**Swing-arm vacuum sheet loader for laser cutters**

**Who and why**
- Job shops with one flat-bed laser cutter lift plate by crane, and the cutter waits.
- We want a servo swing-arm vacuum loader that takes single sheets from a stack and lays them on the cutter's bed.
- Dealers install and service it, so it must suit one fitter with ordinary tools.

**Work**
- Steel sheet from 1250 × 1250 to 3000 × 1500 mm, up to 500 kg, often oily
- One sheet at a time, even when sheets stick together
- Stack centre to bed centre: 3000 mm, with the sheet keeping its direction
- Top of stack 450 to 900 mm above the floor; bed at 900 mm, crossed with at least 100 mm free under the sheet
- Lift 5.5 m/min; swing and turn 60 degrees/s

**Safety**
- The grip still holds twice the load at the vacuum level that sets off the warning
- The sheet stays up for five minutes without power or air
- The machine works in a fenced cell with a two-channel safety contact

**Site**
- Bolted to a concrete floor, on no more than 1.0 × 1.0 m
- No higher than 2.7 m at any point of travel
- No more than 1300 kg
- 400 V three-phase, 4 kW; shop air at 6 bar
- Indoors, with cutting dust

**Service**
- Any motor can be changed without taking the arm off
- Wearing parts are standard ones that a dealer can order

**Making**
- 120 machines a year
- We are a plate-welding and machining shop. This machine gets no moulds or dies of its own.

## Design

**How long an arm, and where it hinges**

Two centres 3000 mm apart, reached by a quarter turn, need an arm of 1500 / sin 45° = 2120 mm. A 1730 mm arm would do it in ±60°. But a 3000 mm sheet gripped close to one end reaches about 1840 mm back from the wrist. As its corner passes the column, the short arm would put the sheet's end about 14 mm from the column's middle, which is inside the column. With 2120 mm the end stays about 265 mm in front. I keep ±60° of swing as reserve for placing the stack, and ±90° at the wrist, where 45° each way keeps the sheet's direction.

An elbowed arm would carry the sheet in a straight line, but it adds a fourth drive and another hinge under the load. One rigid arm is enough. I could turn the whole column on a ring at the floor. Then the cabinet and supply lines turn too, and the ring lies in the dust under the machine, where a fitter can't reach it. So the column stands still, a carriage climbs it, and the arm hinges on the carriage, 390 mm ahead of the column's middle.

**Lifting 980 kg**

I estimate 119 kg for the carriage, 235 kg for the arm and 128 kg for the suction frame. With the sheet that makes 982 kg, or 9.6 kN.

A ball screw would carry this, but it must stay in line with the guides over the whole stroke, inside a welded column. A roller chain bears more misalignment and dirt, and dealers can buy it anywhere. I take duplex 16B-2, which breaks at 106 kN, 11 times the load. On a 13-tooth sprocket of 53 mm pitch radius, 9.6 kN is 510 N m. Through a 60:1 worm at 68 % efficiency the motor gives 12.5 N m of its rated 14.3. At 1000 rpm the chain runs 92 mm/s. The worm won't reliably hold the load by itself, so the motor has a spring brake.

Two size 45 rails with four long blocks guide the carriage. The tilting moment is about 18 kN m with the arm straight ahead; over 422 mm between blocks and two rails that is 21 kN a block. Swung to 45°, front and side loads add up to about 29 kN, against a rating of 94.5 kN.

The column is a welded box of S235, 380 × 350 mm, with 10 mm sides. A 20 mm wall inside carries the rails. The sides alone, under 19 kN m, see about 50 MPa beside the oil port. Plates are laser-cut, welded and stress-relieved, and only then are rail seats, shaft seats and their threads cut. Eight floor anchors and four levelling screws go through an 870 mm square base.

**The hinge that carries everything**

About the swing axis the load is (628 × 2.12 + 235 × 1.1) × 9.81 = 15.6 kN m. The bearings sit 347 mm apart, so each takes 45 kN sideways. Above is a crossed roller ring (135 kN static), which also carries the weight. Below is a spherical roller bearing whose outer ring floats, so the two can't fight over thrust. Brackets, cheeks and struts are S355, and both hinge seats are bored in line after welding.

The arm is a box 200 mm wide and 400 mm deep, with 6 mm sides. At the root, where the sides are cut back to 360 mm, they alone see 15.3 kN m / 259,000 mm³ = 59 MPa.

A 200:1 cycloidal set on the swing axis gives 7.2 × 200 × 0.8 = 1150 N m rated and 3400 peak. The loaded arm has about 3700 kg m², so 60 degrees/s takes 3700 × 1.05 / 3400 = 1.1 s to stop. That peak is over twice the set's 1568 N m rating, so I allow it only for stops, and 1900 N m for starts.

At the wrist, a 70:1 planetary reducer and a 21:76 gear pair give 530 N m rated and 800 peak. At the peak the reducer sees 800 × 21 / 76 = 221 N m, and it may take 256 while accelerating. The ring gear leaves the middle open for hoses.

**Holding an oily plate, and only one**

Twelve flat cups of 150 mm and three bellows cups of 125 mm lie in five rows. At the 0.45 bar warning level, a flat cup holds 733 N inside its lip and a bellows cup 500 N: 10.3 kN together, against 4.9 kN of plate. A flow valve at each cup shuts, but for a bleed, if the cup hangs over an edge.

Sliding is harder than lifting. At 60 degrees/s a 500 kg plate pulls outward with 500 × 2.12 × 1.047² = 1.16 kN. With an assumed friction of 0.2, the spare grip gives 0.2 × 5.4 = 1.08 kN. So plates over 250 kg are gripped centred and swung at half speed, where the outward pull is 0.29 kN. Starting or braking at peak torque adds 500 × 2.12 × 3400 / 3700 = 0.97 kN, so these plates must take 2 s to start and 2 s to stop, in an emergency too. Under nine cups lighter plates slip as well: with 250 kg the arm has 2580 kg m², and full speed and peak torque pull √(0.58² + 0.70²) = 0.91 kN against 0.2 × 3.45 = 0.69 kN of grip. There half speed and 2 s apply from 150 kg, which would pull 0.62 kN against 0.89 kN.

For sticking sheets, the bellows row at one end lifts first. Two air cylinders at 3 bar work levers and parallel links that raise the row 28 mm straight up. At the start this gives about 540 N, against the 1.8 kN that the three cups hold, so the edge of thin sheet bends and lets air in. Each lever and link turns on two flanged bronze bushes from the catalogue, pressed into a welded boss. A single bush across the 40 mm between the cheeks would be a part of our own.

Two 60 × 40 × 4 beams in S355 carry the rows. If half the plate hung on the outermost flat-cup row, a beam would see about 165 MPa at its saddle bolt. Steel sleeves inside keep the bolts from crushing the tube. The clamps that hold cups and cross tubes are milled aluminium, since 120 machines don't justify a die.

**Lines, stops and service**

Cables and air hang in an energy chain beside the column, pass under the carriage's lower bracket and rise through the hollow hinge pin, so no loop hangs from the arm. Ejector and reservoir lie in the arm. A bistable valve and a check valve keep the vacuum through an emergency stop, which brings the drives to rest, then takes their torque off and shuts the brakes. Polyurethane buffers end all three main axes.

The column is built first, with shafts and lift drive. Rails, chain and carriage follow, then the arm, the frame and the wired cabinet.

For service, an M20 bolt pins the carriage at one of three heights, and the lift motor comes off outside. The swing motor's screws come out from above; it drops 60 mm, slides out of the root tube and leaves through a hatch in the arm's floor. The wrist motor is under a lid.

**Check against the brief**

- 500 kg at twice the grip: met in total, at 2.1 times, where all fifteen cups lie on the plate; how evenly they share it is to be tested. Missed for small thick plates: a 1250 mm square covers at most nine cups, which hold twice 300 kg, and when gripped centred only six, which hold twice 224 kg. Eight more flat cups must fit over a centred 1250 mm plate: 14 × 733 N = 10.3 kN. Their places between saddle, beams and hoses have to be worked out.
- Sheet sizes: met in reach. The cups span 2380 × 1080 mm, and three rows, 990 × 1080 mm, fit on the smallest sheet. Small thick plates and thin long sheets are missed, as this list shows.
- One sheet at a time: to be tested up to 250 kg. Missed above that, since heavy plate isn't peeled, and for small thick plate: 540 N raises the edge of a 250 kg plate, 1250 mm square and 20 mm thick, by less than 0.1 mm. A load cell at the chain anchor must find double plates just above the stack; how to part them has to be worked out.
- 3000 mm between centres: met; ±60° reaches 3670 mm. Direction kept: met.
- Heights: met for stiff plate; the lips travel from 375 to 1075 mm, which leaves about 160 mm under a 14 mm plate over the bed. A thin 3000 mm sheet gripped at one end hangs about 620 mm beyond the last cups. At 1 mm thick it sags about 80 mm as a cantilever, which leaves only about 90 mm over the bed: missed. The lift must go higher or the cups reach further out; thicker sheet is to be tested.
- Lift speed: met, 5.5 m/min. Turning: 60 degrees/s met, with the wrist motor at 10 × 70 × 76 / 21 = 2533 rpm of about 3000. Swing: the drive reaches 60 degrees/s, but the grip on oily plate is to be tested up to 250 kg, or up to 150 kg with nine cups; missed above that, at 30 degrees/s. Full speed needs cups made for oily sheet, with their friction measured well above √(1.16² + 0.97²) / 5.4 = 0.28, because a quarter turn has no room for two 2 s ramps at that speed. It also needs a stronger start: with 1900 N m a 500 kg plate takes 3700 × 1.05 / 1900 = 2.0 s, and with 1.1 s to stop that is 60 × (2.0 + 1.1) / 2 = 93 degrees. A centred plate that keeps its direction asks little of the wrist, so the control can then give the swing 2200 N m and the wrist 100. That draws the same power, starts in 1.8 s and needs 87 of the 90 degrees. That is too close on an estimated inertia, and has to be worked out again with the added cups' mass.
- Five minutes without supply: to be tested. Eight litres and a drop of 0.1 bar allow a leak of only 0.16 l/min. Open cups bleed, so the hand valves of all cups that lie off the sheet must be shut before a stack is worked.
- Fenced cell: met, two channels. At a walking speed of 1.6 m/s a person covers 3.2 m while a heavy plate takes its 2 s to stop, so the fence's openings must lie that far from the plate's path, plus what ISO 13855 adds for response time and for reaching through a light curtain, or stay locked until it rests.
- Floor: met, 870 × 870 mm; the cabinet's controls overhang the base by about 90 mm. With the arm ahead, 19 kN m pulls on the two rear corner anchors with about 19 / (2 × 0.74) = 13 kN each, and with the arm at 45° one corner takes about 17 kN; whether the concrete bears that has to be worked out for each floor.
- Height: met, 2395 mm.
- Mass: 1100 kg by estimate; to be weighed.
- Supply: met for 400 V and 6 bar. The 4 kW is met in lifting, where the motor gives 12.5 N m at 1000 rpm, or 1.3 kW, but isn't shown yet for starts. Swing and wrist at full speed and peak torque together would briefly take (3400 + 800) × 1.05 = 4.4 kW plus losses. So the control starts them with at most 1900 and 400 N m, and only while the lift stands. That is 2300 × 1.05 = 2.4 kW, or 3.6 kW from the mains at an assumed efficiency of 68 %, and the 24 V supply adds up to 0.3 kW. The margin is thinner than that guess, so the draw must be measured, and the start torques lowered if it exceeds 4 kW. With 250 kg the swing then takes 2580 × 1.05 / 1900 = 1.4 s to start.
- Motors changed with the arm on: met.
- One fitter with ordinary tools: to be tested. The motors weigh about 13 kg at most, but the 34 kg worm reducer needs a hoist.
- Standard wearing parts: met for chain, rails, cups and separator bushes; missed for sprockets and wrist gears, which we make, and for the swing ring, which is drilled to order. Sprockets must become catalogue parts, and their hubs, bearings and shafts have to be laid out for that; whether we may stock gears and ring for dealers is for the buyer to say.
- Cutting dust: bellows cover the rails; to be tested.
- No moulds or dies: met; what we make is cut, bent, welded or machined. 120 a year is one machine every two working days; the hours on welding and boring mill have to be worked out.

There is one chain without a safety catch, yet fitters and whoever refills the stack do stand inside the fence. The carriage needs a catch that grips on overspeed, which adds weight. What it grips, and what the column then has to bear, must be worked out. The swing reducer's peak torque and the buffers' energy, 2 kJ at the swing, still need tests.

The model below still lacks the eight more cups, the cups for oily sheet, the load cell and a way to part heavy or thick plates, the higher lift or wider cup field for thin sheet, the catalogue sprockets and the catch, and all of them hold up its release.

design.py (build123d, millimetres) builds the pieces and their assembly, and ends with product, the parts list, where each made piece names the folder of its shop programs. Its other words: bodies: what moves as one, the first standing still; joins: how the copies of a body hold; joints: a tree, each at 0 in the pose drawn; stops: copies that meet at the end of a range; loops: pins that close a linkage; couples: gears, screws, belts and cables; cables: drawn only; order: each copy with the way it comes from, and how far; show: about six seconds of the product at work; stands: false if it is held, hung or bolted down; mounted: what a wall, door or bench holds; slings: cloth or cord fast to two bodies; yearly: how many are made in a year; spec: the ratings, loads, sizes and flows of such a product; drives: what moves each axis; tools: tool points with their payload; unit: two parts of one bought reducer or screw. Part 1 of 6:

FILE: design.py
"""Servo swing-arm vacuum sheet loader: a chain lift on a column, a swing arm, a swivelling suction frame and a sheet separator."""

import functools
import math

from build123d import *


# ---------------------------------------------------------------- axes
PIVOT_X = 390  # swing axis, from the column's middle
REACH = 2120  # swing axis to swivel axis
SWING = -35
LIFT_DOWN, LIFT_UP = -550, 150  # 700 of stroke
TRIP, OVERTRAVEL = 3, 10  # past each end of the stroke a limit sensor trips, and then the buffers are met
LIFT_STOPS = (LIFT_DOWN - OVERTRAVEL, LIFT_UP + OVERTRAVEL)
SWING_LIMIT, SWIVEL_LIMIT = 60, 90  # each way from straight ahead
TRIP_ANGLE, STOP_ANGLE = 1, 3  # past these a limit sensor trips, and then a buffer is met
PAYLOAD, PEEL_BAR, VACUUM_BAR = 500, 3, 0.55  # kg of sheet, the separator's air and working vacuum

# ---------------------------------------------------------------- base and column
BASE, BASE_T = 870, 20
ANCHOR_AT, ANCHOR_MID = 370, 245  # M24 anchors at the corners; between them M20 anchors, and M16 threads for levelling screws
GUSSET_H, GUSSET_W, GUSSET_TOP, GUSSET_T = 440, 215, 45, 15
GUSSET_HOLE, GUSSET_HOLE_AT = 100, 85
COL_X, COL_Y, COL_TOP = 190, 175, 2395  # half sizes and height
SIDE_T, BACK_T, CAP_T = 10, 8, 6
COL_IN = COL_Y - SIDE_T
SIDE_TOP = COL_TOP - CAP_T
FRONT_TOP = 590  # the welded front plate ends here
DIAPHRAGM_Z, DIAPHRAGM_T, DIAPHRAGM_FRONT = 440, 10, 158
TAB_X, TAB_L = 82, 80  # the diaphragm's tabs are welded into slots of the sides
WALL_X, WALL_T, WALL_Z, WALL_NOTCH = 88, 20, (640, 2160), (120, 720)  # the wall that carries the rails, and the width and top of the return fork's way
BACK_HATCH_Z, BACK_HATCH, BACK_COVER, BACK_GRID = 420, (180, 260), (230, 310), (206, 143)  # for the chain's take-up
CLEAT_L, CLEAT_W, CLEAT_T, CAP_SCREW_X, EYE_BOLT = 260, 45, 25, 100, 20  # with the cap off, the machine is lifted by two eye bolts in the cleats
PORT_AT, PORT_COVER, PORT_HOLE, PORT_CIRCLE, PORT_T = (-39, 1081), 160, 130, 146, 2  # the chain is oiled through this
SWITCH_X, SWITCH_Z = 154, (941, 1441)
SWITCH_Y, LEAD_AT, LEAD_HOLE = 153, (-140, 760), 22  # the lift sensors' leads enter the cabinet here
BELLOWS_X, BELLOWS_DEEP, BELLOWS_PLEAT, BELLOWS_FRAME = 163, 19, 28, 18  # the pleats have this pitch when they are drawn out

# ---------------------------------------------------------------- lift guide: size 45 profile rails
RAIL_Y, RAIL_X, RAIL_L, RAIL_W, RAIL_H, RAIL_PITCH, RAIL_HOLES, RAIL_SINK = 95, 102, 1350, 45, 38, 105, 13, 17
SEAT_L, SEAT_PLAY = 1362, (0.2, 2)  # the near rail and its blocks are pushed against a shoulder of their seats; the far ones are set parallel to them
BLOCK_Z, BLOCK_L, BLOCK_BODY, BLOCK_W, BLOCK_H, BLOCK_GRID = (1384.5, 1806.5), 171, 129, 86, 70, (60, 80)  # each straddles a bracket of the carriage
BLOCK_SEAT_L, BLOCK_SEAT_R, BLOCK_SINK, BLOCK_GREASE = 180, 6.5, 5, (33, -77)
BUFFER_D, BUFFER_H, BUFFER_STUD, BUFFER_X, BUFFER_Y = 40, 40, 10, 141, 121
STOP_T, STOP_Y, STRIKER_T, STRIKER_OFF = 20, 90, 15, 96
STRIKER_Z = (BLOCK_Z[0] - STRIKER_OFF - STRIKER_T, BLOCK_Z[1] + STRIKER_OFF)  # they meet the buffers, and spare the blocks' end caps
TRAVEL_Z = (STRIKER_Z[0] + LIFT_STOPS[0], STRIKER_Z[1] + STRIKER_T + LIFT_STOPS[1])
RAIL_Z = sum(TRAVEL_Z) / 2
LOCK_BOLT, LOCK_BOLT_L, LOCK_BOLT_AT, LOCK_LIFTS, LOCK_SLOT, LOCK_PARK = 20, 100, (138, 1680), (-500, -250, 0), (40, 24), (0, 800)  # for service it pins the carriage to the rail wall; else it is kept in the far side

# ---------------------------------------------------------------- lift drive: duplex roller chain 16B-2 to ISO 606
CHAIN_PITCH, CHAIN_ROLLER, CHAIN_H = 25.4, 15.88, 21
CHAIN_ROW, CHAIN_INSIDE, CHAIN_LINK, CHAIN_PLATE, CHAIN_PIN, CHAIN_W = 31.88, 17.02, 25.45, 3.1, 8.28, 68
TEETH, TOOTH_W, SPROCKET_OD, SPROCKET_HUB = 13, 15.8, 116, 80
PITCH_R = CHAIN_PITCH / 2 / math.sin(math.pi / TEETH)
DRIVE_AT, HEAD_AT, WRAP_AT = (-67, 2260), (81, 2235), (-62, 2117)  # x and z of the three cross shafts
FORK_REACH, FORK_W, FORK_T, FORK_BASE_T, FORK_GAP, FORK_GUIDE = 125, 64, 10, 20, 80, 15  # its legs slide in slots of the diaphragm
TAKE_UP, TAKE_UP_BOLT = 55.5, 16  # the bolt draws the return fork down by 30 of this, which takes up over two pitches of chain
RETURN_AT = (HEAD_AT[0], DIAPHRAGM_Z + DIAPHRAGM_T + TAKE_UP + FORK_REACH)
CHAIN_X = HEAD_AT[0] + PITCH_R
IDLER_W, IDLER_BEARING, BEARING_GRIP, SLIP = 48, (40, 68, 15), 0.02, 0.02  # a ring that turns is pressed in, the others slip on
AXLE_D, AXLE_HOLE = IDLER_BEARING[0] - SLIP, IDLER_BEARING[0] + 0.1
SPACER_D, SPACER_WALL = 48.3, 4  # DN40 pipe
CIRCLIP_T, CIRCLIP_GROOVE, FORK_AXLE_L = 1.75, 37.5, 112  # DIN 471 40 x 1.75
AXLE_CAP_D, AXLE_CAP_T, AXLE_CAP_CIRCLE = 84, 8, 66
FLANGE_D, FLANGE_T, FLANGE_CIRCLE, FLANGE_SPIGOT, FLANGE_DEEP = 125, 12, 110, 95, 20
DRIVE_BEARING, DRIVE_SEAT, DRIVE_COLLAR, DRIVE_HUB = (40, 80, 18), 45, 52, 100
BEARING_Y = COL_Y - FLANGE_DEEP  # inner faces of the drive shaft's bearings
DRIVE_KEY, WORM_KEY = (14, 9, 90, 5.5), (12, 8, 100, 5)  # DIN 6885: width, height, length, depth in the shaft
WORM_Y, WORM_W, WORM_CENTRES, WORM_FLANGE, WORM_RATIO = 272, 144, 110, 140, 60  # size 110 worm reducer
WORM_HOLES = [(x, z) for x in (-100, 55) for z in (-95, 95)]
TORQUE_ARM = [(-118, 113), (78, 113), (78, -113), (-48, -285), (-118, -285)]  # the reducer rides on its shaft, and this holds it by one rubber bush
TORQUE_ARM_T, TORQUE_ARM_HOLE, TORQUE_BUSH_AT, TORQUE_BUSH_D, TORQUE_BUSH_L = 10, 135, (-80, -250), 40, 30
ANCHOR_Z, ANCHOR_L, ANCHOR_W, ANCHOR_H, ANCHOR_BASE, ANCHOR_SINK = 1660, 102, 110, 50, 23, 3  # the chain's two ends are pinned to it
ANCHOR_PITCHES, ANCHOR_RIB, ANCHOR_EYE, ANCHOR_GRID, ANCHOR_SEAT_W = 3, 25, 8.3, (84, 60), 126

# ---------------------------------------------------------------- servo motors with brake and encoder
LIFT_MOTOR = dict(frame=130, length=270, flange=12, spigot=110, circle=145, screw=8, shaft=22, out=55, key=6, rotor=74, stack=115)
SWING_MOTOR = dict(frame=130, length=182, flange=12, spigot=110, circle=145, screw=8, shaft=22, out=55, key=6, rotor=86, stack=80, tapped=True)
SWIVEL_MOTOR = dict(frame=80, length=150, flange=8, spigot=70, circle=90, screw=6, shaft=19, out=35, key=6, rotor=52, stack=55)
PLUG_L = 12
LIFT_TORQUE, SWING_TORQUE, SWIVEL_TORQUE, WORM_YIELD = 14.3, 7.2, 2.4, 0.68  # N m rated, and the worm's efficiency

# ---------------------------------------------------------------- carriage
PLATE_X, PLATE_T, PLATE_Y, PLATE_Z = RAIL_X + BLOCK_H - BLOCK_SINK, 25, 160, (STRIKER_Z[0] - 7, STRIKER_Z[1] + STRIKER_T + 7)
PLATE_FRONT = PLATE_X + PLATE_T
LIMIT_Z = (PLATE_Z[0] + LIFT_DOWN - TRIP, PLATE_Z[1] + LIFT_UP + TRIP)  # two more sensors, in the far side
BRACKET_T, BRACKET_Y, UPPER_Z, LOWER_Z = 25, 110, 1794, 1372
SHOULDER_X, SHOULDER_R = 284, 30  # under the cover the upper bracket's neck blends into its head
CHEEK_Y, CHEEK_T, CHEEK_FRONT = 104, 15, 262
RIB_Z, RIB_T, RIB_Y, RIB_FRONT = 1547, 12, 128, 284
NOSE_R, LOBE_R = 104, 127  # the swing's limit sensor sees the lobe as long as the arm is in its range
POST_X, POST_W = (241, 281), 30  # between lower bracket and rib; its slanted faces carry the swing buffers
SWING_BUFFER, SWING_BUFFER_PLATE, SWING_BUFFER_HOLES = (44, 130, 70), 6, 80  # width, height, length; squeezed by half it takes 2 kJ, the loaded arm at full speed
STRUT_Y, STRUT_T = 96, 15  # between the blocks' screws, and welded to the lower bracket along both faces
STRUT = [(PLATE_FRONT, LOWER_Z), (PLATE_FRONT, 1292), (220, 1292), (365, 1350), (365, LOWER_Z)]
STRUT_HOLES = [((248, 1337), 42), ((303, 1348), 26), ((345, 1357), 12)]
HOOD = [(PLATE_FRONT + 1, 113), (258, 113), (258, 164), (432, 164), (516, 86), (516, 0)]  # half the swing drive cover, on its sheet's middle
HOOD_Z, HOOD_T, PILLAR_L = 1790, 2, 80
HOOD_TOP = UPPER_Z + BRACKET_T + PILLAR_L
HOOD_SCREWS = [(x, s * y) for x, y in ((228, 70), (440, 135)) for s in (-1, 1)]
PIN_D, PIN_BORE, PIN_FLANGE, PIN_FLANGE_T, PIN_CIRCLE = 100, 56, 140, 10, 120
LOW_BEARING, LOW_BEARING_Z, LOW_GRIP, LOW_FLOAT = (90, 160, 48), 1412, 0.03, 1  # it takes no thrust: its outer ring floats by this each way
SWING_RING = dict(bore=120, outside=240, high=28, inner=145, outer=217, screw=10)
RING_RECESS, RING_PLAY = 3, 0.05  # both crossed roller rings sit in a recess, which takes their radial load
SWING_Z, SWING_SEAT = UPPER_Z + RING_RECESS, SWING_RING["outside"] + RING_PLAY
SWING_RATIO, REDUCER_D, REDUCER_H, REDUCER_FLANGE, CARRIER_D = 200, 196, 96, 48, 170  # it has no output bearings, and runs in the crossed roller ring
REDUCER_SEAT, SPOT_FACE = REDUCER_D + 0.1, (242, 1)  # the case has more play than the ring, and so takes none of its load
LOOP_Y, LOOP_X, LOOP_Z, LOOP_D, LOOP_OFF = 210, -60, (1180, 1485), 42, 35  # energy chain on the far side
LOOP_ARM_T, LOOP_ARM_SCREWS, LOOP_EAR = 8, [(148, LOOP_Z[1] - 25), (148, LOOP_Z[1] + 25)], 42
REGULATOR_Z, REGULATOR_HOLES = 1560, 80

# ---------------------------------------------------------------- arm: u along it from the swing axis, v across
ARM_V, ARM_SIDE_T, ARM_Z = 100, 6, (1363, 1763)
ARM_IN = ARM_V - ARM_SIDE_T
ROOT_D, ROOT_WALL, ROOT_Z = 200, 8, (1440, 1750)  # a seam runs round it where it meets the low hub
ROOT_BOTTOM, ROOT_TOP, MOTOR_FACE = 1403, 1765, 1738
ROOT_WINDOW = (136, 1475, 1736)  # width, from and to; the cables leave the tube here, and the swing motor when it is changed
SERVICE_U, SERVICE_HATCH, SERVICE_COVER, SERVICE_GRID = 216, (152, 140), (164, 176), (120, 158)  # the motor's way out through the floor
HEEL_U = 95  # the sides are cut back where they pass the lower bracket
SWING_DOG, SWING_DOG_END, SWING_DOG_MITRE = (45, 130), 10, 60  # a wedge on each side's root, which meets its buffer
SWING_SENSOR_U, BARREL, BARREL_L, BARREL_GAP = 119, (12, 1), 60, 3
SLING_U = (470, 1600)  # M12 threads under the covers, for the arm's eye bolts
DECK_T, DECK_Z, FLOOR_Z = 8, 1737, 1420
HATCHES = [(580, 1480, 150), (1675, 1765, 130)]  # under the covers: from, to, width
COVER_T, COVER_U = 2, (390, 1540)
COVER_SCREWS = ((542, 1510), (1645, 1795))
BULKHEAD_U, BULKHEAD_T, BULKHEAD_SLOT = (300, 550, 1560), 6, (230, 110)
TANK_U, TANK_D, TANK_L, TANK_FEET = 900, 140, 560, (590, 56)  # 8 litres
EJECTOR_U, EJECTOR_V, EJECTOR_HOLES, BOX_U, BOX_V, BOX_HOLES = 1340, -20, 130, 1340, 50, 130
HEAD_V, HEAD_SIDE_T, HEAD_BACK_T, LID_T = 168, 6, 8, 3
HEAD_IN = HEAD_V - HEAD_SIDE_T
HEAD_Z, HEAD_TOP, HEAD_KNEE = 1350, 1813, 1420
HEAD_BACK, HEAD_FRONT = (1948, 1800), (2312, 2180)  # u at the bottom and at the top
LEAN = math.atan2(HEAD_BACK[0] - HEAD_BACK[1], HEAD_TOP - HEAD_Z)
HEAD_FLOOR_Z, HEAD_FLOOR_T, TIE_W, TIE_T, TIE_HOLES = 1390, 20, 40, 10, 110
NECK_D, NECK_WALL, NECK_Z = 324, 5, 1297  # DN300 pipe
NECK_H = HEAD_FLOOR_Z - NECK_Z
SWIVEL_RING = dict(bore=160, outside=295, high=35, inner=184, outer=270, screw=10)
RING_SEAT, RING_SINK, RING_FACE = SWIVEL_RING["outside"] + RING_PLAY, 11, 210
DOG_T, DOG_R, DOG_H = 25, 152, 50  # the swivel's stop lies inside the neck
SECTOR_R, SECTOR_T, SECTOR_SINK, SECTOR_END = (116, 155), 45, 15, (72, 42)  # its ends lie so far behind the radius at that angle
SWIVEL_BUFFER_L, SWIVEL_BUFFER_R, SWIVEL_SENSOR_R = 60, 130, 122  # squeezed by half a buffer takes 0.3 kJ, the loaded frame at full speed
RING_Z = HEAD_FLOOR_Z + RING_RECESS - SWIVEL_RING["high"]
MODULE, GEAR_TEETH, PINION_TEETH, BACKLASH = 3, 76, 21, 0.15
GEAR_HUB, GEAR_W, GEAR_BORE, GEAR_RECESS, PILOT = 20, 30, 140, 202, 4
PINION_ANGLE, PINION_W, PINION_HUB, PINION_L, PINION_BORE = 137, 31, 52, 43, 32
CENTRES = MODULE * (GEAR_TEETH + PINION_TEETH) / 2
PINION_AT = (REACH + CENTRES * math.cos(math.radians(PINION_ANGLE)), CENTRES * math.sin(math.radians(PINION_ANGLE)))
GEAR_Z = HEAD_FLOOR_Z + RING_RECESS
MOUNT = [(-58, 58), (-58, -90), (-22, -90), (54, -54), (104, 26), (104, 58)]  # the swivel motor's mount, about the pinion
MOUNT_H, MOUNT_ROOF, MOUNT_CLEAR = 56, 20, 122
MOUNT_SCREWS, MOUNT_DOWELS = [(88, 42), (-43, -74)], [(62, 48), (-49, -54)]
MOUNT_Z = HEAD_FLOOR_Z + HEAD_FLOOR_T
PLANET_RATIO, PLANET_L, PLANET_D, PLANET_FLANGE, PLANET_SPIGOT, PLANET_CIRCLE, PLANET_OUT, PLANET_KEY = 70, 135, 100, (105, 12), 90, 120, 52, (10, 8, 40, 5)  # size 100 planetary reducer

# ---------------------------------------------------------------- suction frame, about the swivel axis
LIP_Z = 925
BEAM_Y, BEAM_Z, BEAM_W, BEAM_H, BEAM_WALL, BEAM_R, BEAM_X = 225, 1103, 40, 60, 4, 6, (-1145, 850)
BEAM_TOP = BEAM_Z + BEAM_H
SADDLE_T, SADDLE_HOLE, SADDLE_BOLT_X = 15, 210, 215
SADDLE = [(218, 0), (218, 112), (267, 155), (267, 290), (140, 290), (108, 252), (0, 252)]  # a quarter of its outline
SADDLE_TOP = BEAM_TOP + SADDLE_T
HUB_D, HUB_Z, HUB_T = 270, 1293, 12
WEB_Y, WEB_T, WEB_X, WEB_HOLE, WEB_HOLE_AT = 105, 10, (200, 150), 46, (115, 1243)
FIN_X, FIN_L, FIN_H = 60, 100, 85
SHOE_L, SHOE_T, SHOE_H = 90, 4, 46
CUP_X, CUP_Y, CUP_OFFSET = (-1145, -533, 245, 680), (-465, 0, 465), 53
CUP_D, CUP_H, BELLOWS_CUP_D = 150, 57, 125
# At the warning level of 0.45 bar the cups hold 10 kN, twice the payload, where a sheet lies centred on them. Plate over half the payload is picked so, isn't peeled, and is swung at half speed
TUBE_D, TUBE_WALL, TUBE_Z, TUBE_HALF = 38, 4, 1053, 485
TUBE_X = [x + CUP_OFFSET for x in CUP_X]
BRANCH_Y, FEED_Y = (-275, 185, 275), -165  # the tubes carry the vacuum
CLAMP_T, CLAMP_R, CLAMP_EAR, CLAMP_EAR_H, CLAMP_SCREW_X, CLAMP_SLIT = 30, 26, 48, 13, 37, 4
HOLDER_ARM, HOLDER_PAD, HANGER_W, STEM_HOLE = 70, 33, 30, 20.5
STEM_D, STEM_THREAD, STEM_TOP, SHORT_STEM_TOP = 14, 20, 1104, 1072
G18, G14 = (9.73, 0.907), (13.16, 1.337)  # pipe threads to ISO 228
MANIFOLD_L, MANIFOLD_W, MANIFOLD_H, MANIFOLD_BORE, MANIFOLD_DEEP = 290, 50, 30, 11.8, 140
MANIFOLD_INLET, MANIFOLD_SCREWS = -20, [(17, -135), (-17, 135)]
MANIFOLD_PORTS = [(-1, -110), (-1, -80), (1, -110), (1, -80), (1, -50)]  # side and y, in the order of the tubes
VALVE_AT, VALVE_HOLES, SENSOR_AT, SENSOR_HOLES = (160, 50), 70, (105, 150), 44  # under the saddle; the sensor sees the smallest sheet that reaches the separator

# ---------------------------------------------------------------- sheet separator: a lever and a link lift its three cups 28 mm straight up
LEVER_AT, LINK_AT, EYE_AT, BAR_AT = (1085, 1172), (1085, 1133), (1045, 1205), (1062, 1018)
LINK_REACH = (-48, -14)  # from each fixed pin to the hanger's
HUNG_AT = [(x + LINK_REACH[0], z + LINK_REACH[1]) for x, z in (LEVER_AT, LINK_AT)]
LEVER_T, LEVER_R, BAR_D, BAR_WALL, JAW_T = 12, (15, 12), 25, 4, 6
JAW = [(766, 1103), (990, 1103), (1025, 1085), (1103, 1085), (1112, 1150), (1099, 1190), (1034, 1186), (962, 1141), (920, 1132), (870, 1134), (822, 1156), (818, 1210), (790, 1210), (766, 1163)]
JAW_BOLT, JAW_WINDOW = (904, 1117), 20
DROP, DROP_T, DROP_OUT = [(1024, 1171), (1024, 1070), (1042, 997), (1088, 997), (1102, 1088), (1066, 1088), (1052, 1171)], 5, 12  # a pair of hanger plates straddles lever and link
PEEL_CUP_X, LUG_W, LUG_T, LUG_END = 1094, 40, 10, 1115
CYLINDER_BORE, CYLINDER_STROKE, CYLINDER_E, CYLINDER_L, CYLINDER_EYE, CYLINDER_PINS, CYLINDER_TILT = 40, 25, 54, 130, 25, 240, 2.5  # ISO 15552
CYLINDER_AT = (EYE_AT[0] - CYLINDER_PINS * math.cos(math.radians(CYLINDER_TILT)), EYE_AT[1] - CYLINDER_PINS * math.sin(math.radians(CYLINDER_TILT)))
CYLINDER_PORTS = (40, 140)
HINGE_PIN, HINGE_W, CLIP_T = 12, 39.5, 1.1
BOSS_D, BUSH_D, BUSH_L, BUSH_COLLAR = 20, 14, 12, (20, 1)  # each lever and link turns on two flanged bushes, pressed into the ends of a welded boss

# ---------------------------------------------------------------- cabinet
CAB_BACK, CAB_FRONT, CAB_Y, CAB_Z, CAB_T, CAB_LIP = -196, -468, 260, (695, 1715), 1.5, 25
DOOR_DEEP, DOOR_GAP, HINGE_D, HINGE_L, HINGE_Z, DOOR_PIN = 17, 1, 12, 60, (860, 1550), 7
DOOR_X = CAB_FRONT - DOOR_GAP - DOOR_DEEP
DOOR_Z, DOOR_OPEN = sum(CAB_Z) / 2, 206
GASKET_W, GASKET_IN, GASKET_WALL, GASKET_SQUEEZE, CAM_RAMP = 12, 4, 1, 2.5, (10, 3)
VENT_AT, VENT, VENT_HOLE, EXHAUST_Z = (-363, 858), 130, 116, 1590
TOWER_AT, TOWER_H, TOWER_D, TOWER_STALK = (-334, -185), 260, 40, 85
CAB_SCREW_Y, CAB_SCREW_Z, CAB_BAR = 130, (830, 1630), (330, 50)
GLAND_Y, GLAND_Z = 228, (1660, 1390, 1345, 1300, 1435, 760)  # lift, swing, swivel and signal cable, the arm's earth wire and the fence's cable
SCREEN_AT, SCREEN, STOP_AT, RESET_AT, ISOLATOR_AT, LOCK_AT = (0, 1500), (192, 138), (0, 1330), (70, 1280), (-140, 1620), (-210, DOOR_Z)  # y and z on the door
RESISTOR_AT, RESISTOR, RESISTOR_HOLES = (-425, 930), (300, 60, 30), 320  # x and z on the far wall
PANEL_W, PANEL_Z, PANEL_T, PANEL_OFF = 400, (800, 1660), 4, 20  # inside, a runs across the panel
DIN_Z, DIN_L, DIN_SCREWS = (1555, 1360, 895), 380, (-170, 170)  # 35 mm rails to EN 60715
DUCT_Z, DUCT_W, DUCT_H, DUCT_SLOTS = (1460, 1265, 985), 40, 60, 20
SERVO_A, SERVO_Z, SERVO = (-160, -80, 0), 1125, (70, 170, 170)
BOARD_AT, BOARD, BOARD_HOLES, BOARD_OFF = (130, 1125), (100, 80), (90, 70), 10
BOARD_INLET, BOARD_CHANNELS, BOARD_TERMINAL_Y = -30, (-10, 10, 30), 34
DEVICES = dict(supply=(150, 0, 60, 124, 115), breakers=(-70, 0, 216, 84, 72), contactor=(None, 1, 45, 80, 90), safety=(10, 1, 45, 100, 110), plc=(120, 1, 130, 92, 80), mains=(-110, 2, 90, 56, 48), terminals=(60, 2, 180, 56, 48))  # a, rail, width, height, depth
CONTACTOR_A = (-150, -90)

CAP_HEADS = {3: (5.5, 2.5), 4: (7, 3), 5: (8.5, 4), 6: (10, 5), 8: (13, 6), 10: (16, 8), 12: (18, 10), 20: (30, 17)}  # head and key
BUTTON_HEADS = {3: (5.7, 1.65), 4: (7.6, 2.2), 5: (9.5, 2.75), 6: (10.5, 3.3), 8: (14, 4.4)}
HEXAGONS = {5: (8, 3.5, 4.7), 6: (10, 4, 5.2), 8: (13, 5.3, 6.8), 10: (16, 6.4, 8.4), 12: (18, 7.5, 10.8), 16: (24, 10, 14.8)}  # across flats, bolt head, nut
CLEAR = {3: 3.4, 4: 4.5, 5: 5.5, 6: 6.6, 8: 9, 10: 11, 12: 13.5, 16: 17.5}
COARSE = {3: 0.5, 4: 0.7, 5: 0.8, 6: 1, 8: 1.25, 10: 1.5, 12: 1.75, 16: 2, 20: 2.5}
UP, DOWN, OUT = (Align.CENTER, Align.CENTER, Align.MIN), (Align.CENTER, Align.CENTER, Align.MAX), (Align.MIN, Align.CENTER, Align.CENTER)
FRONT, BACK, FAR, NEAR, TOP, UNDER = (1, 0, 0), (-1, 0, 0), (0, 1, 0), (0, -1, 0), (0, 0, 1), (0, 0, -1)
CUT = Mode.SUBTRACT
SIDES = (-1, 1)  # near, far


# ================================================================ features
def at(point, way=TOP, across=None):
    """A place whose z points along way."""
    return Location(Plane(origin=point, x_dir=across or (FAR if abs(way[0]) > 0.9 else FRONT), z_dir=way))


def upright(y):
    """For a plate drawn in x and z; its thickness runs from y toward the viewer."""
    return at((0, y, 0), NEAR)


def crosswise(x):
    """For a plate drawn in y and z; its thickness runs from x toward the arm's tip."""
    return at((x, 0, 0), FRONT)


def circle_of(d, count, start=0, about=(0, 0)):
    return [(about[0] + d / 2 * math.cos(math.radians(start + 360 * k / count)), about[1] + d / 2 * math.sin(math.radians(start + 360 * k / count))) for k in range(count)]


def both(*points):
    """The points, and their mirror images in the x axis, as one outline."""
    return [*points, *((x, -y) for x, y in points[::-1] if y)]


def field(x0, x1, y0, y1, r=0, mode=Mode.ADD):
    with Locations(((x0 + x1) / 2, (y0 + y1) / 2)):
        RectangleRounded(abs(x1 - x0), abs(y1 - y0), r, mode=mode) if r else Rectangle(abs(x1 - x0), abs(y1 - y0), mode=mode)


def outline(points):
    turning = sum(a[0] * b[1] - a[1] * b[0] for a, b in zip(points, [*points[1:], points[0]]))
    Polygon(*(points if turning > 0 else points[::-1]), align=None)


def holes(points, d):
    with Locations(*points):
        Circle(d / 2, mode=CUT)


def block(x0, x1, y0, y1, z0, z1, mode=Mode.ADD):
    with Locations(((x0 + x1) / 2, (y0 + y1) / 2, (z0 + z1) / 2)):
        Box(abs(x1 - x0), abs(y1 - y0), abs(z1 - z0), mode=mode)


def rod(points, way, d, length, mode=Mode.ADD):
    with Locations(*(at(p, way) for p in points)):
        Cylinder(d / 2, length, align=UP, mode=mode)


def drilled(points, way, d, depth):
    rod(points, way, d, depth, CUT)


def tapped(points, way, d, depth, pitch=None):
    """A blind thread, with the tap drill's hole running on under it."""
    pitch = pitch or COARSE[d]
    drilled(points, way, d, depth)
    drilled(points, way, d - pitch, depth + 3 * pitch)


def on(points, z):
    return [(x, y, z) for x, y in points]


def section(points):
    """Half a section, as radius and z, to be revolved."""
    with BuildSketch(Plane.XZ) as sketch:
        outline(points)
    return sketch.sketch


def hexagon(flats, z):
    with BuildSketch(Plane.XY.offset(z)) as sketch:
        RegularPolygon(flats / 2, 6, major_radius=False)
    return sketch.sketch


def folded(path, t, plane=Plane.XY):
    """The section of a sheet whose middle follows path, bent at an inner radius of one thickness."""
    with BuildSketch(plane) as sketch:
        with BuildLine():
            FilletPolyline(*path, radius=1.5 * t)
        trace(line_width=t)
    return sketch.sketch


def link(a, ra, b, rb):
    """Two eyes and the web between them."""
    way = math.atan2(b[1] - a[1], b[0] - a[0])
    spread = math.acos((ra - rb) / math.dist(a, b))
    rim = lambda p, r, s: (p[0] + r * math.cos(way + s * spread), p[1] + r * math.sin(way + s * spread))
    outline([rim(a, ra, 1), rim(a, ra, -1), rim(b, rb, -1), rim(b, rb, 1)])
    for p, r in ((a, ra), (b, rb)):
        with Locations(p):
            Circle(r)


def toothed(teeth, z):
    """Involute teeth of 20 degrees, one of them on +x."""
    pitch = MODULE * teeth / 2
    base, tip, root = pitch * math.cos(math.radians(20)), pitch + MODULE, pitch - 1.25 * MODULE
    involute = lambda r: math.tan(math.acos(min(base / r, 1))) - math.acos(min(base / r, 1))
    half = lambda r: (math.pi * MODULE - 2 * BACKLASH) / (4 * pitch) + involute(pitch) - involute(r)
    start = max(base, root)
    with BuildSketch(Plane.XY.offset(z)) as sketch:
        with BuildLine():
            for k in range(teeth):
                spot = lambda r, s, n=k: (r * math.cos(2 * math.pi * n / teeth + s * half(r)), r * math.sin(2 * math.pi * n / teeth + s * half(r)))
                for s in (-1, 1):
                    ThreePointArc(spot(start, s), spot(pitch, s), spot(tip, s))
                    if start > root:
                        Line(spot(root, s), spot(start, s))
                RadiusArc(spot(tip, -1), spot(tip, 1), -tip)
                RadiusArc(spot(root, 1), spot(root, -1, k + 1), -root)
        make_face()
    return sketch.sketch


def keyway(x, z, key, mode=CUT):
    """The seat of a parallel key in a shaft along z; x is the shaft's radius."""
    with BuildSketch(Plane.YZ.offset(x - key[3])) as sketch:
        with Locations((0, z)):
            SlotOverall(key[2], key[0], rotation=90)
    extrude(sketch.sketch, amount=key[1], mode=mode)


def make_tube(d, wall, length):
    with BuildPart() as tube:
        with BuildSketch():
            Circle(d / 2)
            Circle(d / 2 - wall, mode=CUT)
        extrude(amount=length)
    return tube.part


# ================================================================ the chain's way
WHEELS = [(RETURN_AT, 1), (HEAD_AT, 1), (DRIVE_AT, 1), (WRAP_AT, -1)]  # in the chain's order; 1: it passes anticlockwise


@functools.cache
def chain_way():
    """For each wheel: its centre, the sense, the angles at which the chain meets and leaves it."""
    headings = []
    for (a, sa), (b, sb) in zip(WHEELS, WHEELS[1:] + WHEELS[:1]):
        headings.append(math.atan2(b[1] - a[1], b[0] - a[0]) - math.asin((sb - sa) * PITCH_R / math.dist(a, b)))
    return [(c, s, start := headings[k - 1] - s * math.pi / 2, start + s * (s * (headings[k] - headings[k - 1]) % math.tau)) for k, (c, s) in enumerate(WHEELS)]


def on_wheel(centre, r, angle):
    return (centre[0] + r * math.cos(angle), centre[1] + r * math.sin(angle))


@functools.cache
def chain_pins():
    """The pins, and for each wheel the angle of a gap between its teeth."""
    way, runs = chain_way(), []
    for (c, s, a, b), (c2, _, a2, _) in zip(way, way[1:] + way[:1]):
        runs += [(abs(b - a) * TEETH / math.tau, c, a, b), (math.dist(p := on_wheel(c, PITCH_R, b), q := on_wheel(c2, PITCH_R, a2)) / CHAIN_PITCH, None, p, q)]
    count = 2 * round(sum(r[0] for r in runs) / 2)
    stretch = (count - sum(r[0] for r in runs if r[1])) / sum(r[0] for r in runs if not r[1])
    pins, gaps, done = [], [], 0
    for length, centre, a, b in runs:
        length *= 1 if centre else stretch
        shares = [(k - done) / length for k in range(len(pins), min(math.ceil(done + length), count))]
        if centre:
            gaps.append(math.degrees(a + (b - a) * (round(done + length / 2) - done) / length))
        pins += [on_wheel(centre, PITCH_R, a + (b - a) * f) if centre else (a[0] + (b[0] - a[0]) * f, a[1] + (b[1] - a[1]) * f) for f in shares]
        done += length
    return pins, gaps


ANCHOR_PIN = min(range(1, len(chain_pins()[0]), 2), key=lambda k: math.dist(chain_pins()[0][k], (CHAIN_X, ANCHOR_Z - ANCHOR_PITCHES * CHAIN_PITCH / 2)))  # the lower end's last pin
ANCHOR_MID_Z = round(chain_pins()[0][ANCHOR_PIN][1] + ANCHOR_PITCHES * CHAIN_PITCH / 2, 2)
ANCHOR_EYES = [s * ANCHOR_PITCHES * CHAIN_PITCH / 2 for s in SIDES]
ANCHOR_HOLES = [(s * ANCHOR_GRID[0] / 2, t * ANCHOR_GRID[1] / 2) for s in SIDES for t in SIDES]
ANCHOR_EYE_H = PLATE_X + ANCHOR_SINK - CHAIN_X


def chain_band():
    """The strip that the inner plates fill."""
    way = chain_way()
    loops = []
    for side in (1, -1):
        with BuildSketch() as loop:
            with BuildLine():
                for (c, s, a, b), (c2, s2, a2, _) in zip(way, way[1:] + way[:1]):
                    r, r2 = (PITCH_R + side * k * (CHAIN_H / 2 - 1.5) for k in (s, s2))
                    ThreePointArc(on_wheel(c, r, a), on_wheel(c, r, (a + b) / 2), on_wheel(c, r, b))
                    Line(on_wheel(c, r, b), on_wheel(c2, r2, a2))
            make_face()
        loops.append(loop.sketch)
    with BuildSketch() as band:
        add(loops[0])
        add(loops[1], mode=CUT)
        with Locations((CHAIN_X, ANCHOR_MID_Z)):
            Rectangle(2 * CHAIN_H, ANCHOR_L + 4, mode=CUT)
    return band.sketch


def make_chain():
    """It ends in two connecting links, whose last pins pass through the anchor."""
    pins = chain_pins()[0]
    inside, edge = (CHAIN_ROW + CHAIN_INSIDE) / 2, (CHAIN_ROW + CHAIN_LINK) / 2
    links = [Location(((p[0] + q[0]) / 2, (p[1] + q[1]) / 2), math.degrees(math.atan2(q[1] - p[1], q[0] - p[0]))) for p, q in zip(pins[::2], pins[1::2])]
    last, first = ANCHOR_PIN // 2, (ANCHOR_PIN + ANCHOR_PITCHES) // 2
    with BuildPart() as chain:
        band = chain_band()
        for z, t in ((-edge, edge - inside), (inside, edge - inside), ((CHAIN_INSIDE - CHAIN_ROW) / 2, CHAIN_ROW - CHAIN_INSIDE)):
            extrude(band.moved(Pos(0, 0, z)), amount=t, dir=TOP)
        with Locations(*pins[:ANCHOR_PIN], *pins[ANCHOR_PIN + ANCHOR_PITCHES + 1:]):
            Cylinder(CHAIN_ROLLER / 2, 2 * inside + 2)
        with BuildSketch(Plane.XY.offset(edge), Plane.XY.offset(-edge - CHAIN_PLATE)):
            with Locations(*links[:last + 1], *links[first:]):
                SlotCenterToCenter(CHAIN_PITCH, CHAIN_H)  # outer plates
        extrude(amount=CHAIN_PLATE)
        with BuildSketch(), Locations(links[last], links[first]):
            SlotCenterToCenter(CHAIN_PITCH, CHAIN_H)  # middle plates
        extrude(amount=CHAIN_PLATE, both=True)
        with Locations(*pins[:ANCHOR_PIN + 1], *pins[ANCHOR_PIN + ANCHOR_PITCHES:]):
            Cylinder(CHAIN_PIN / 2, CHAIN_W)
    return chain.part


ROLLER_SEAT, FLANK_ANGLE, FLANK_L = CHAIN_ROLLER / 2 + 0.08, math.radians(27), 18
FLANK = [(-ROLLER_SEAT * math.sin(FLANK_ANGLE) + run * math.cos(FLANK_ANGLE), ROLLER_SEAT * math.cos(FLANK_ANGLE) + run * math.sin(FLANK_ANGLE)) for run in (0, FLANK_L)]  # about the roller
DRIVE_KEYWAY, KEY_PLAY, IDLER_WAIST = DRIVE_SEAT / 2 + 3.8, 0.08, IDLER_BEARING[1] - 6


def sprocket_teeth():
    """Two rows of teeth on a hub; a gap lies on +x."""
    with BuildSketch() as row:
        Circle(SPROCKET_OD / 2)
        with PolarLocations(PITCH_R, TEETH):
            Circle(ROLLER_SEAT, mode=CUT)
            Polygon(*both(*FLANK)[::-1], align=None, mode=CUT)
    for s in (-1, 1):
        extrude(row.sketch.moved(Pos(0, 0, (s * CHAIN_ROW - TOOTH_W) / 2)), amount=TOOTH_W, dir=TOP)


def make_drive_sprocket():
    with BuildPart() as wheel:
        Cylinder(SPROCKET_HUB / 2, DRIVE_HUB)
        sprocket_teeth()
        Cylinder(DRIVE_SEAT / 2, DRIVE_HUB, mode=CUT)
        Box(DRIVE_KEYWAY, DRIVE_KEY[0] + KEY_PLAY, DRIVE_HUB, align=OUT, mode=CUT)
    return wheel.part


def make_idler_sprocket():
    bore, outside, width = IDLER_BEARING
    with BuildPart() as wheel:
        Cylinder(SPROCKET_HUB / 2, IDLER_W)
        sprocket_teeth()
        Cylinder(IDLER_WAIST / 2, IDLER_W, mode=CUT)
        for s in (-1, 1):
            drilled([(0, 0, s * IDLER_W / 2)], (0, 0, -s), outside - BEARING_GRIP, width)
    return wheel.part


# ================================================================ column
LEVELLING_HOLES = [(s * ANCHOR_AT, t * ANCHOR_MID) for s in SIDES for t in SIDES]


def make_base_plate():
    with BuildPart() as plate:
        with BuildSketch():
            RectangleRounded(BASE, BASE, 10)
            holes([(s * ANCHOR_AT, t * ANCHOR_AT) for s in (-1, 1) for t in (-1, 1)], 26)
            holes([(s * ANCHOR_MID, t * ANCHOR_AT) for s in (-1, 1) for t in (-1, 1)], 22)
            holes(LEVELLING_HOLES, 16)
        extrude(amount=BASE_T)
    return plate.part


def make_gusset():
    with BuildPart() as gusset:
        with BuildSketch():
            outline([(10, 0), (GUSSET_W, 0), (GUSSET_W, 10), (GUSSET_TOP, GUSSET_H), (0, GUSSET_H), (0, 10)])
            holes([(GUSSET_HOLE_AT, GUSSET_HOLE_AT)], GUSSET_HOLE)
        extrude(amount=GUSSET_T)
    return gusset.part


FLANGE_HOLES = circle_of(FLANGE_CIRCLE, 8, 0, DRIVE_AT)
AXLE_CAP_HOLES = circle_of(AXLE_CAP_CIRCLE, 4, 0, HEAD_AT) + circle_of(AXLE_CAP_CIRCLE, 4, 0, WRAP_AT)
PORT_HOLES = circle_of(PORT_CIRCLE, 4, 45, PORT_AT)
TORQUE_BOLT_AT = (DRIVE_AT[0] + TORQUE_BUSH_AT[0], DRIVE_AT[1] + TORQUE_BUSH_AT[1])
LOOP_HOLES = [(LOOP_X, LOOP_Z[0] + s * LOOP_EAR) for s in (-1, 1)]
AIR_HOLES = [(LOOP_X + s * REGULATOR_HOLES / 2, REGULATOR_Z) for s in (-1, 1)]


def column_side():
    """What both sides of the column share."""
    field(-COL_X, COL_X, BASE_T, SIDE_TOP)
    for x in (-TAB_X, TAB_X):
        field(x - TAB_L / 2 - 0.2, x + TAB_L / 2 + 0.2, DIAPHRAGM_Z - 0.2, DIAPHRAGM_Z + DIAPHRAGM_T + 0.2, mode=CUT)
    holes([DRIVE_AT], FLANGE_SPIGOT)
    holes([HEAD_AT, WRAP_AT], AXLE_HOLE)
    holes(FLANGE_HOLES + AXLE_CAP_HOLES, 6)


def make_near_side():
    with BuildPart() as side:
        with BuildSketch():
            column_side()
            holes([PORT_AT], PORT_HOLE)
            holes(PORT_HOLES, 4)
            holes([(SWITCH_X, z) for z in SWITCH_Z], CLEAR[8])
        extrude(amount=SIDE_T)
    return side.part


def make_far_side():
    with BuildPart() as side:
        with BuildSketch():
            column_side()
            holes([TORQUE_BOLT_AT], 12)
            holes([LOCK_PARK], LOCK_BOLT)
            holes([(SWITCH_X, z) for z in LIMIT_Z], CLEAR[8])
            holes(LOOP_HOLES + AIR_HOLES, 6)
        extrude(amount=SIDE_T)
    return side.part


CAB_HOLES = [(s * CAB_SCREW_Y, z) for z in CAB_SCREW_Z for s in (-1, 1)]
BACK_HOLES = [(s * BACK_GRID[0] / 2, BACK_HATCH_Z + k * BACK_GRID[1]) for s in SIDES for k in (-1, 0, 1)]


def make_column_back():
    with BuildPart() as back:
        with BuildSketch():
            field(-COL_IN, COL_IN, BASE_T, SIDE_TOP)
            holes(CAB_HOLES, 6)
            holes(BACK_HOLES, 5)
            with Locations((0, BACK_HATCH_Z)):
                RectangleRounded(*BACK_HATCH, 30, mode=CUT)
            holes([LEAD_AT], LEAD_HOLE)
        extrude(amount=BACK_T)
    return back.part


def make_take_up_cover():
    with BuildPart() as cover:
        with BuildSketch():
            with Locations((0, BACK_HATCH_Z)):
                RectangleRounded(*BACK_COVER, 8)
            holes(BACK_HOLES, CLEAR[5])
        extrude(amount=COVER_T)
    return cover.part


def make_column_front():
    with BuildPart() as front:
        with BuildSketch():
            field(-COL_IN, COL_IN, BASE_T, FRONT_TOP)
        extrude(amount=BACK_T)
    return front.part


RAIL_SCREWS = [(s * RAIL_Y, RAIL_Z + (k - (RAIL_HOLES - 1) / 2) * RAIL_PITCH) for s in (-1, 1) for k in range(RAIL_HOLES)]
SEATS = [(s * RAIL_Y - (RAIL_W + play) / 2, s * RAIL_Y + (RAIL_W + play) / 2, RAIL_Z - SEAT_L / 2, RAIL_Z + SEAT_L / 2) for s, play in zip(SIDES, SEAT_PLAY)]
SEAT_R = 4.5
LEAD_HOLES, LEAD_BORE = [(s * SWITCH_Y, z) for s, heights in zip(SIDES, (SWITCH_Z, LIMIT_Z)) for z in heights], 9
WALL_CLAMPS = [(0, RAIL_Z + k * 400) for k in (-1.5, -0.5, 0.5, 1.5)]  # hold it down while the seats are milled


def make_rail_wall():
    with BuildPart() as wall:
        with BuildSketch():
            field(-COL_IN, COL_IN, *WALL_Z)
            field(-WALL_NOTCH[0] / 2, WALL_NOTCH[0] / 2, 0, WALL_NOTCH[1], 15, CUT)
            with Locations(*((LOCK_BOLT_AT[0], LOCK_BOLT_AT[1] + lift) for lift in LOCK_LIFTS)):
                SlotOverall(*LOCK_SLOT, rotation=90, mode=CUT)
            holes(RAIL_SCREWS, 12)
            holes(LEAD_HOLES, LEAD_BORE)
            holes(WALL_CLAMPS, CLEAR[8])
        extrude(amount=WALL_T)
        with BuildSketch(Plane.XY.offset(WALL_T)):
            for seat in SEATS:
                field(*seat, SEAT_R)
        extrude(amount=RAIL_X - WALL_X - WALL_T, mode=CUT)
    return wall.part


def make_diaphragm():
    with BuildPart() as plate:
        with BuildSketch():
            field(BACK_T - COL_X, DIAPHRAGM_FRONT, -COL_IN, COL_IN)
            for x in (-TAB_X, TAB_X):
                field(x - TAB_L / 2, x + TAB_L / 2, 0.5 - COL_Y, COL_Y - 0.5)
            field(-2 * COL_X, -40, -BACK_HATCH[0] / 2, BACK_HATCH[0] / 2, 30, CUT)  # room for hand and spanner
            with Locations(*((RETURN_AT[0], s * (FORK_GAP + FORK_T) / 2) for s in SIDES)):
                Rectangle(FORK_W + 0.6, FORK_T + 1, mode=CUT)
            holes([(RETURN_AT[0], 0)], CLEAR[TAKE_UP_BOLT])
        extrude(amount=DIAPHRAGM_T)
    return plate.part


def make_cleat():
    with BuildPart() as cleat:
        with BuildSketch():
            Rectangle(CLEAT_L, CLEAT_W)
            holes([(-CAP_SCREW_X, 0), (CAP_SCREW_X, 0)], 6)
            holes([(0, 0)], EYE_BOLT)
        extrude(amount=CLEAT_T)
    return cleat.part


CLEAT_Y = COL_IN - CLEAT_W / 2
CAP_HOLES = [(s * CAP_SCREW_X, t * CLEAT_Y) for s in (-1, 1) for t in (-1, 1)]
CAP_SINK = 13.44  # ISO 10642 M6


def make_top_cap():
    with BuildPart() as cap:
        with BuildSketch():
            Rectangle(2 * COL_X, 2 * COL_Y)
            field(BELLOWS_X, COL_X, -COL_IN, COL_IN, mode=CUT)
        extrude(amount=CAP_T)
        with Locations(*on(CAP_HOLES, CAP_T)):
            CounterSinkHole(CLEAR[6] / 2, CAP_SINK / 2, counter_sink_angle=90)
    return cap.part


def make_stop_plate():
    with BuildPart() as plate:
        with BuildSketch():
            field(WALL_X + WALL_T, BUFFER_X + BUFFER_D / 2, STOP_Y, COL_IN)
            holes([(BUFFER_X, BUFFER_Y)], 8)
        extrude(amount=STOP_T / 2, both=True)
    return plate.part


def make_port_cover():
    with BuildPart() as cover:
        with BuildSketch():
            Circle(PORT_COVER / 2)
            holes(circle_of(PORT_CIRCLE, 4, 45), CLEAR[4])
        extrude(amount=PORT_T)
    return cover.part


def make_axle_cap():
    with BuildPart() as cap:
        with BuildSketch():
            Circle(AXLE_CAP_D / 2)
            holes(circle_of(AXLE_CAP_CIRCLE, 4), CLEAR[6])
        extrude(amount=AXLE_CAP_T)
    return cap.part


FLANGE_L = FLANGE_T + FLANGE_DEEP
FLANGE_SEAT = FLANGE_L - DRIVE_BEARING[2] - 0.3  # leaves the shaft end play
FLANGE_SECTION = [(20.5, 0), (FLANGE_D / 2 - 1, 0), (FLANGE_D / 2, 1), (FLANGE_D / 2, FLANGE_T), (FLANGE_SPIGOT / 2 - 0.03, FLANGE_T), (FLANGE_SPIGOT / 2 - 0.03, FLANGE_L - 1), (FLANGE_SPIGOT / 2 - 1.03, FLANGE_L),
                  (DRIVE_BEARING[1] / 2 + 1, FLANGE_L), (DRIVE_BEARING[1] / 2, FLANGE_L - 1), (DRIVE_BEARING[1] / 2, FLANGE_SEAT), (35, FLANGE_SEAT), (35, FLANGE_SEAT - 2), (20.5, FLANGE_SEAT - 2)]


def make_bearing_flange():
    with BuildPart() as flange:
        revolve(section(FLANGE_SECTION), Axis.Z)
        drilled(on(circle_of(FLANGE_CIRCLE, 8), 0), TOP, CLEAR[6], FLANGE_T)
    return flange.part


SHAFT_ENDS = (-COL_Y - FLANGE_T + 2, WORM_Y + WORM_W / 2 + 7)
GROOVE_W, SHAFT_GROOVE = CIRCLIP_T + 0.1, WORM_Y + WORM_W / 2 + 0.3  # a circlip keeps the reducer on
JOURNAL, JOURNAL_GRIP = DRIVE_BEARING[0] / 2, 0.02  # m5 in the bearings; sprocket and worm wheel slip on over their keys
BEARING_R, SPROCKET_R, WHEEL_R = JOURNAL + JOURNAL_GRIP / 2, (DRIVE_SEAT - SLIP) / 2, JOURNAL - SLIP / 2
SHAFT_SECTION = [(0, SHAFT_ENDS[0]), (BEARING_R - 1, SHAFT_ENDS[0]), (BEARING_R, SHAFT_ENDS[0] + 1), (BEARING_R, 2 - BEARING_Y), (SPROCKET_R - 1, 2 - BEARING_Y), (SPROCKET_R, 3 - BEARING_Y), (SPROCKET_R, DRIVE_HUB / 2),
                 (DRIVE_COLLAR / 2, DRIVE_HUB / 2), (DRIVE_COLLAR / 2, BEARING_Y), (BEARING_R, BEARING_Y), (BEARING_R, COL_Y), (WHEEL_R, COL_Y), (WHEEL_R, SHAFT_ENDS[1] - 1), (WHEEL_R - 1, SHAFT_ENDS[1]), (0, SHAFT_ENDS[1])]
SHAFT_KEYS = [(DRIVE_SEAT / 2, 0, DRIVE_KEY), (JOURNAL, WORM_Y, WORM_KEY)]
CENTRE_HOLE = 10


def circlip_groove(z, way=1):
    revolve(section([(CIRCLIP_GROOVE / 2, way * z), (AXLE_D, way * z), (AXLE_D, way * (z + GROOVE_W)), (CIRCLIP_GROOVE / 2, way * (z + GROOVE_W))]), Axis.Z, mode=CUT)


def make_drive_shaft():
    with BuildPart() as shaft:
        revolve(section(SHAFT_SECTION), Axis.Z)
        circlip_groove(SHAFT_GROOVE)
        for x, z, key in SHAFT_KEYS:
            keyway(x, z, key)
        with Locations(at((0, 0, SHAFT_ENDS[0])), at((0, 0, SHAFT_ENDS[1]), UNDER)):
            Cone(CENTRE_HOLE / 2, 0, CENTRE_HOLE / 2 / math.tan(math.radians(30)), align=UP, mode=CUT)
    return shaft.part


def make_torque_arm():
    with BuildPart() as arm:
        with BuildSketch() as sketch:
            outline(TORQUE_ARM)
            fillet(sketch.vertices(), 15)
            holes([(0, 0)], TORQUE_ARM_HOLE)
            holes([TORQUE_BUSH_AT], TORQUE_BUSH_D)
            holes(WORM_HOLES, 10)
        extrude(amount=TORQUE_ARM_T)
    return arm.part


def axle_section(length):
    return [(0, -length / 2), (AXLE_D / 2 - 1, -length / 2), (AXLE_D / 2, 1 - length / 2), (AXLE_D / 2, length / 2 - 1), (AXLE_D / 2 - 1, length / 2), (0, length / 2)]


IDLER_AXLE_L = 2 * COL_Y - 0.6
FORK_OUT = FORK_GAP / 2 + FORK_T
GROOVE_Z = FORK_OUT + 0.3


def make_idler_axle():
    with BuildPart() as axle:
        revolve(section(axle_section(IDLER_AXLE_L)), Axis.Z)
    return axle.part


def make_fork_axle():
    with BuildPart() as axle:
        revolve(section(axle_section(FORK_AXLE_L)), Axis.Z)
        for s in (-1, 1):
            circlip_groove(GROOVE_Z, s)
    return axle.part


IDLER_SPACER = (SPACER_D, SPACER_WALL, COL_IN - IDLER_W / 2 - 0.5)
FORK_SPACER = (SPACER_D, SPACER_WALL, (FORK_GAP - IDLER_W) / 2 - 0.5)
DRIVE_SPACER = (DRIVE_COLLAR, 3, BEARING_Y - DRIVE_HUB / 2)


def make_idler_spacer():
    return make_tube(*IDLER_SPACER)


def make_fork_spacer():
    return make_tube(*FORK_SPACER)


def make_drive_spacer():
    return make_tube(*DRIVE_SPACER)


def make_fork_base():
    with BuildPart() as base:
        with BuildSketch():
            Rectangle(FORK_W, FORK_GAP)
            holes([(0, 0)], TAKE_UP_BOLT)
        extrude(amount=FORK_BASE_T)
    return base.part


def make_fork_leg():
    with BuildPart() as leg:
        with BuildSketch():
            field(-FORK_W / 2, FORK_W / 2, -TAKE_UP - DIAPHRAGM_T - FORK_GUIDE, FORK_REACH)
            with Locations((0, FORK_REACH)):
                Circle(FORK_W / 2)
            holes([(0, FORK_REACH)], AXLE_HOLE)
        extrude(amount=FORK_T)
    return leg.part


BELLOWS_FOOT = FRONT_TOP - BELLOWS_FRAME
BELLOWS_OPEN = (PLATE_Z[0] + LIFT_STOPS[1] - BELLOWS_FOOT, COL_TOP - PLATE_Z[1] - LIFT_STOPS[0])

def make_bellows(low, high, frame_at, drawn_out):
    """Pleated way cover, with a stiff frame at one end and pleats for the whole stroke."""
    span = (low + (BELLOWS_FRAME if frame_at == low else 3), high - (BELLOWS_FRAME if frame_at == high else 3))
    count = 2 * round(drawn_out / BELLOWS_PLEAT)
    pleats = [(BELLOWS_X + 1 + (BELLOWS_DEEP - 4) * (k % 2), span[0] + (span[1] - span[0]) * k / count) for k in range(count + 1)]
    with BuildPart() as bellows:
        with BuildSketch(Plane.XZ):
            outline(pleats + [(x + 1.5, z) for x, z in pleats[::-1]])
            field(BELLOWS_X, BELLOWS_X + BELLOWS_DEEP, low, span[0])
            field(BELLOWS_X, BELLOWS_X + BELLOWS_DEEP, span[1], high)
        extrude(amount=COL_IN - 2, both=True)
    return bellows.part


# ================================================================ carriage
BLOCKS = [(s * RAIL_Y, z) for s in (-1, 1) for z in BLOCK_Z]
BLOCK_HOLES = [(y + a * BLOCK_GRID[0] / 2, z + b * BLOCK_GRID[1] / 2) for y, z in BLOCKS for a in (-1, 1) for b in (-1, 1)]
BLOCK_NIPPLES = [(y + math.copysign(BLOCK_GREASE[0], y), z + BLOCK_GREASE[1]) for y, z in BLOCKS]
ANCHOR_SCREWS = [(y, ANCHOR_MID_Z + z) for y, z in ANCHOR_HOLES]
BLOCK_SEATS = [(y - (BLOCK_W + SEAT_PLAY[y > 0]) / 2, y + (BLOCK_W + SEAT_PLAY[y > 0]) / 2, z - BLOCK_SEAT_L / 2, z + BLOCK_SEAT_L / 2) for y, z in BLOCKS]
ANCHOR_SEAT = (-ANCHOR_SEAT_W / 2, ANCHOR_SEAT_W / 2, ANCHOR_MID_Z - ANCHOR_L / 2 - 0.5, ANCHOR_MID_Z + ANCHOR_L / 2)  # the carriage hangs on its upper edge
PLATE_CLAMPS = [(0, z) for z in (LOWER_Z - 40, RIB_Z - 40, UPPER_Z + 60)]  # hold it down while the seats are milled


def make_carriage_plate():
    with BuildPart() as plate:
        with BuildSketch():
            field(-PLATE_Y, PLATE_Y, *PLATE_Z, 8)
            holes(BLOCK_HOLES + ANCHOR_SCREWS, CLEAR[12])
            holes(BLOCK_NIPPLES, 6)
            holes([LOCK_BOLT_AT], LOCK_BOLT)
            holes(LOOP_ARM_SCREWS, 8)
            holes(PLATE_CLAMPS, CLEAR[8])
        extrude(amount=PLATE_T)
        for seats, deep in ((BLOCK_SEATS, BLOCK_SINK), ([ANCHOR_SEAT], ANCHOR_SINK)):
            with BuildSketch():
                for seat in seats:
                    field(*seat, BLOCK_SEAT_R)
            extrude(amount=deep, mode=CUT)
    return plate.part


def make_striker():
    """It reaches round the rail, over its buffer."""
    with BuildPart() as striker:
        with BuildSketch():
            field(BUFFER_X - BUFFER_D / 2 - 4, PLATE_X, STOP_Y, BUFFER_Y + BUFFER_D / 2)
            field(0, RAIL_X + RAIL_H + 2, 0, RAIL_Y + RAIL_W / 2 + 2.5, 3, CUT)
        extrude(amount=STRIKER_T / 2, both=True)
    return striker.part


PIVOT = (PIVOT_X, 0)
SWING_MOTOR_HOLES = circle_of(SWING_MOTOR["circle"], 4, 45)  # the motor's four long screws come from above, between the carrier's
CASE_HOLES, CARRIER_HOLES = circle_of(SWING_RING["outer"], 16, 11.25), [p for k, p in enumerate(circle_of(SWING_RING["inner"], 16, 45)) if k % 4]
PIN_HOLES, PIN_JACKS = circle_of(PIN_CIRCLE, 6, 30), circle_of(PIN_CIRCLE, 2)  # screws in the two threads push the pin out


def make_upper_bracket():
    with BuildPart() as bracket:
        with BuildSketch() as sketch:
            outline(both((PLATE_FRONT, BRACKET_Y), (SHOULDER_X, BRACKET_Y), (SHOULDER_X, 160), (430, 160), (514, 84)))
            fillet(sketch.vertices().group_by(Axis.X)[1].sort_by(Axis.Y)[1:3], SHOULDER_R)
            holes([PIVOT], REDUCER_SEAT)
            holes([(PIVOT_X + x, y) for x, y in CASE_HOLES], CLEAR[10])
            holes(HOOD_SCREWS, 5)
        extrude(amount=BRACKET_T)
        drilled(on([PIVOT], 0), TOP, SWING_SEAT, RING_RECESS)
        drilled(on([PIVOT], BRACKET_T), UNDER, *SPOT_FACE)
    return bracket.part


def make_lower_bracket():
    with BuildPart() as bracket:
        with BuildSketch():
            field(PLATE_FRONT, RIB_FRONT, -RIB_Y, RIB_Y)
            field(RIB_FRONT, PIVOT_X, -NOSE_R, NOSE_R)
            with Locations(PIVOT):
                Circle(NOSE_R)
            with BuildLine():
                lobe = CenterArc(PIVOT, LOBE_R, -SWING_LIMIT - TRIP_ANGLE, 2 * (SWING_LIMIT + TRIP_ANGLE))
                Polyline(lobe @ 1, PIVOT, lobe @ 0)
            make_face()
            holes([PIVOT], PIN_D)
            holes([(PIVOT_X + x, y) for x, y in PIN_HOLES], 8)
        extrude(amount=BRACKET_T)
    return bracket.part


POST_H, POST_MITRE = RIB_Z - LOWER_Z - BRACKET_T, 90 - SWING_LIMIT - STOP_ANGLE
POST_Z = RIB_Z - POST_H / 2
POST_Y = [POST_W / 2 + (POST_X[1] - x) * math.tan(math.radians(POST_MITRE)) for x in POST_X]
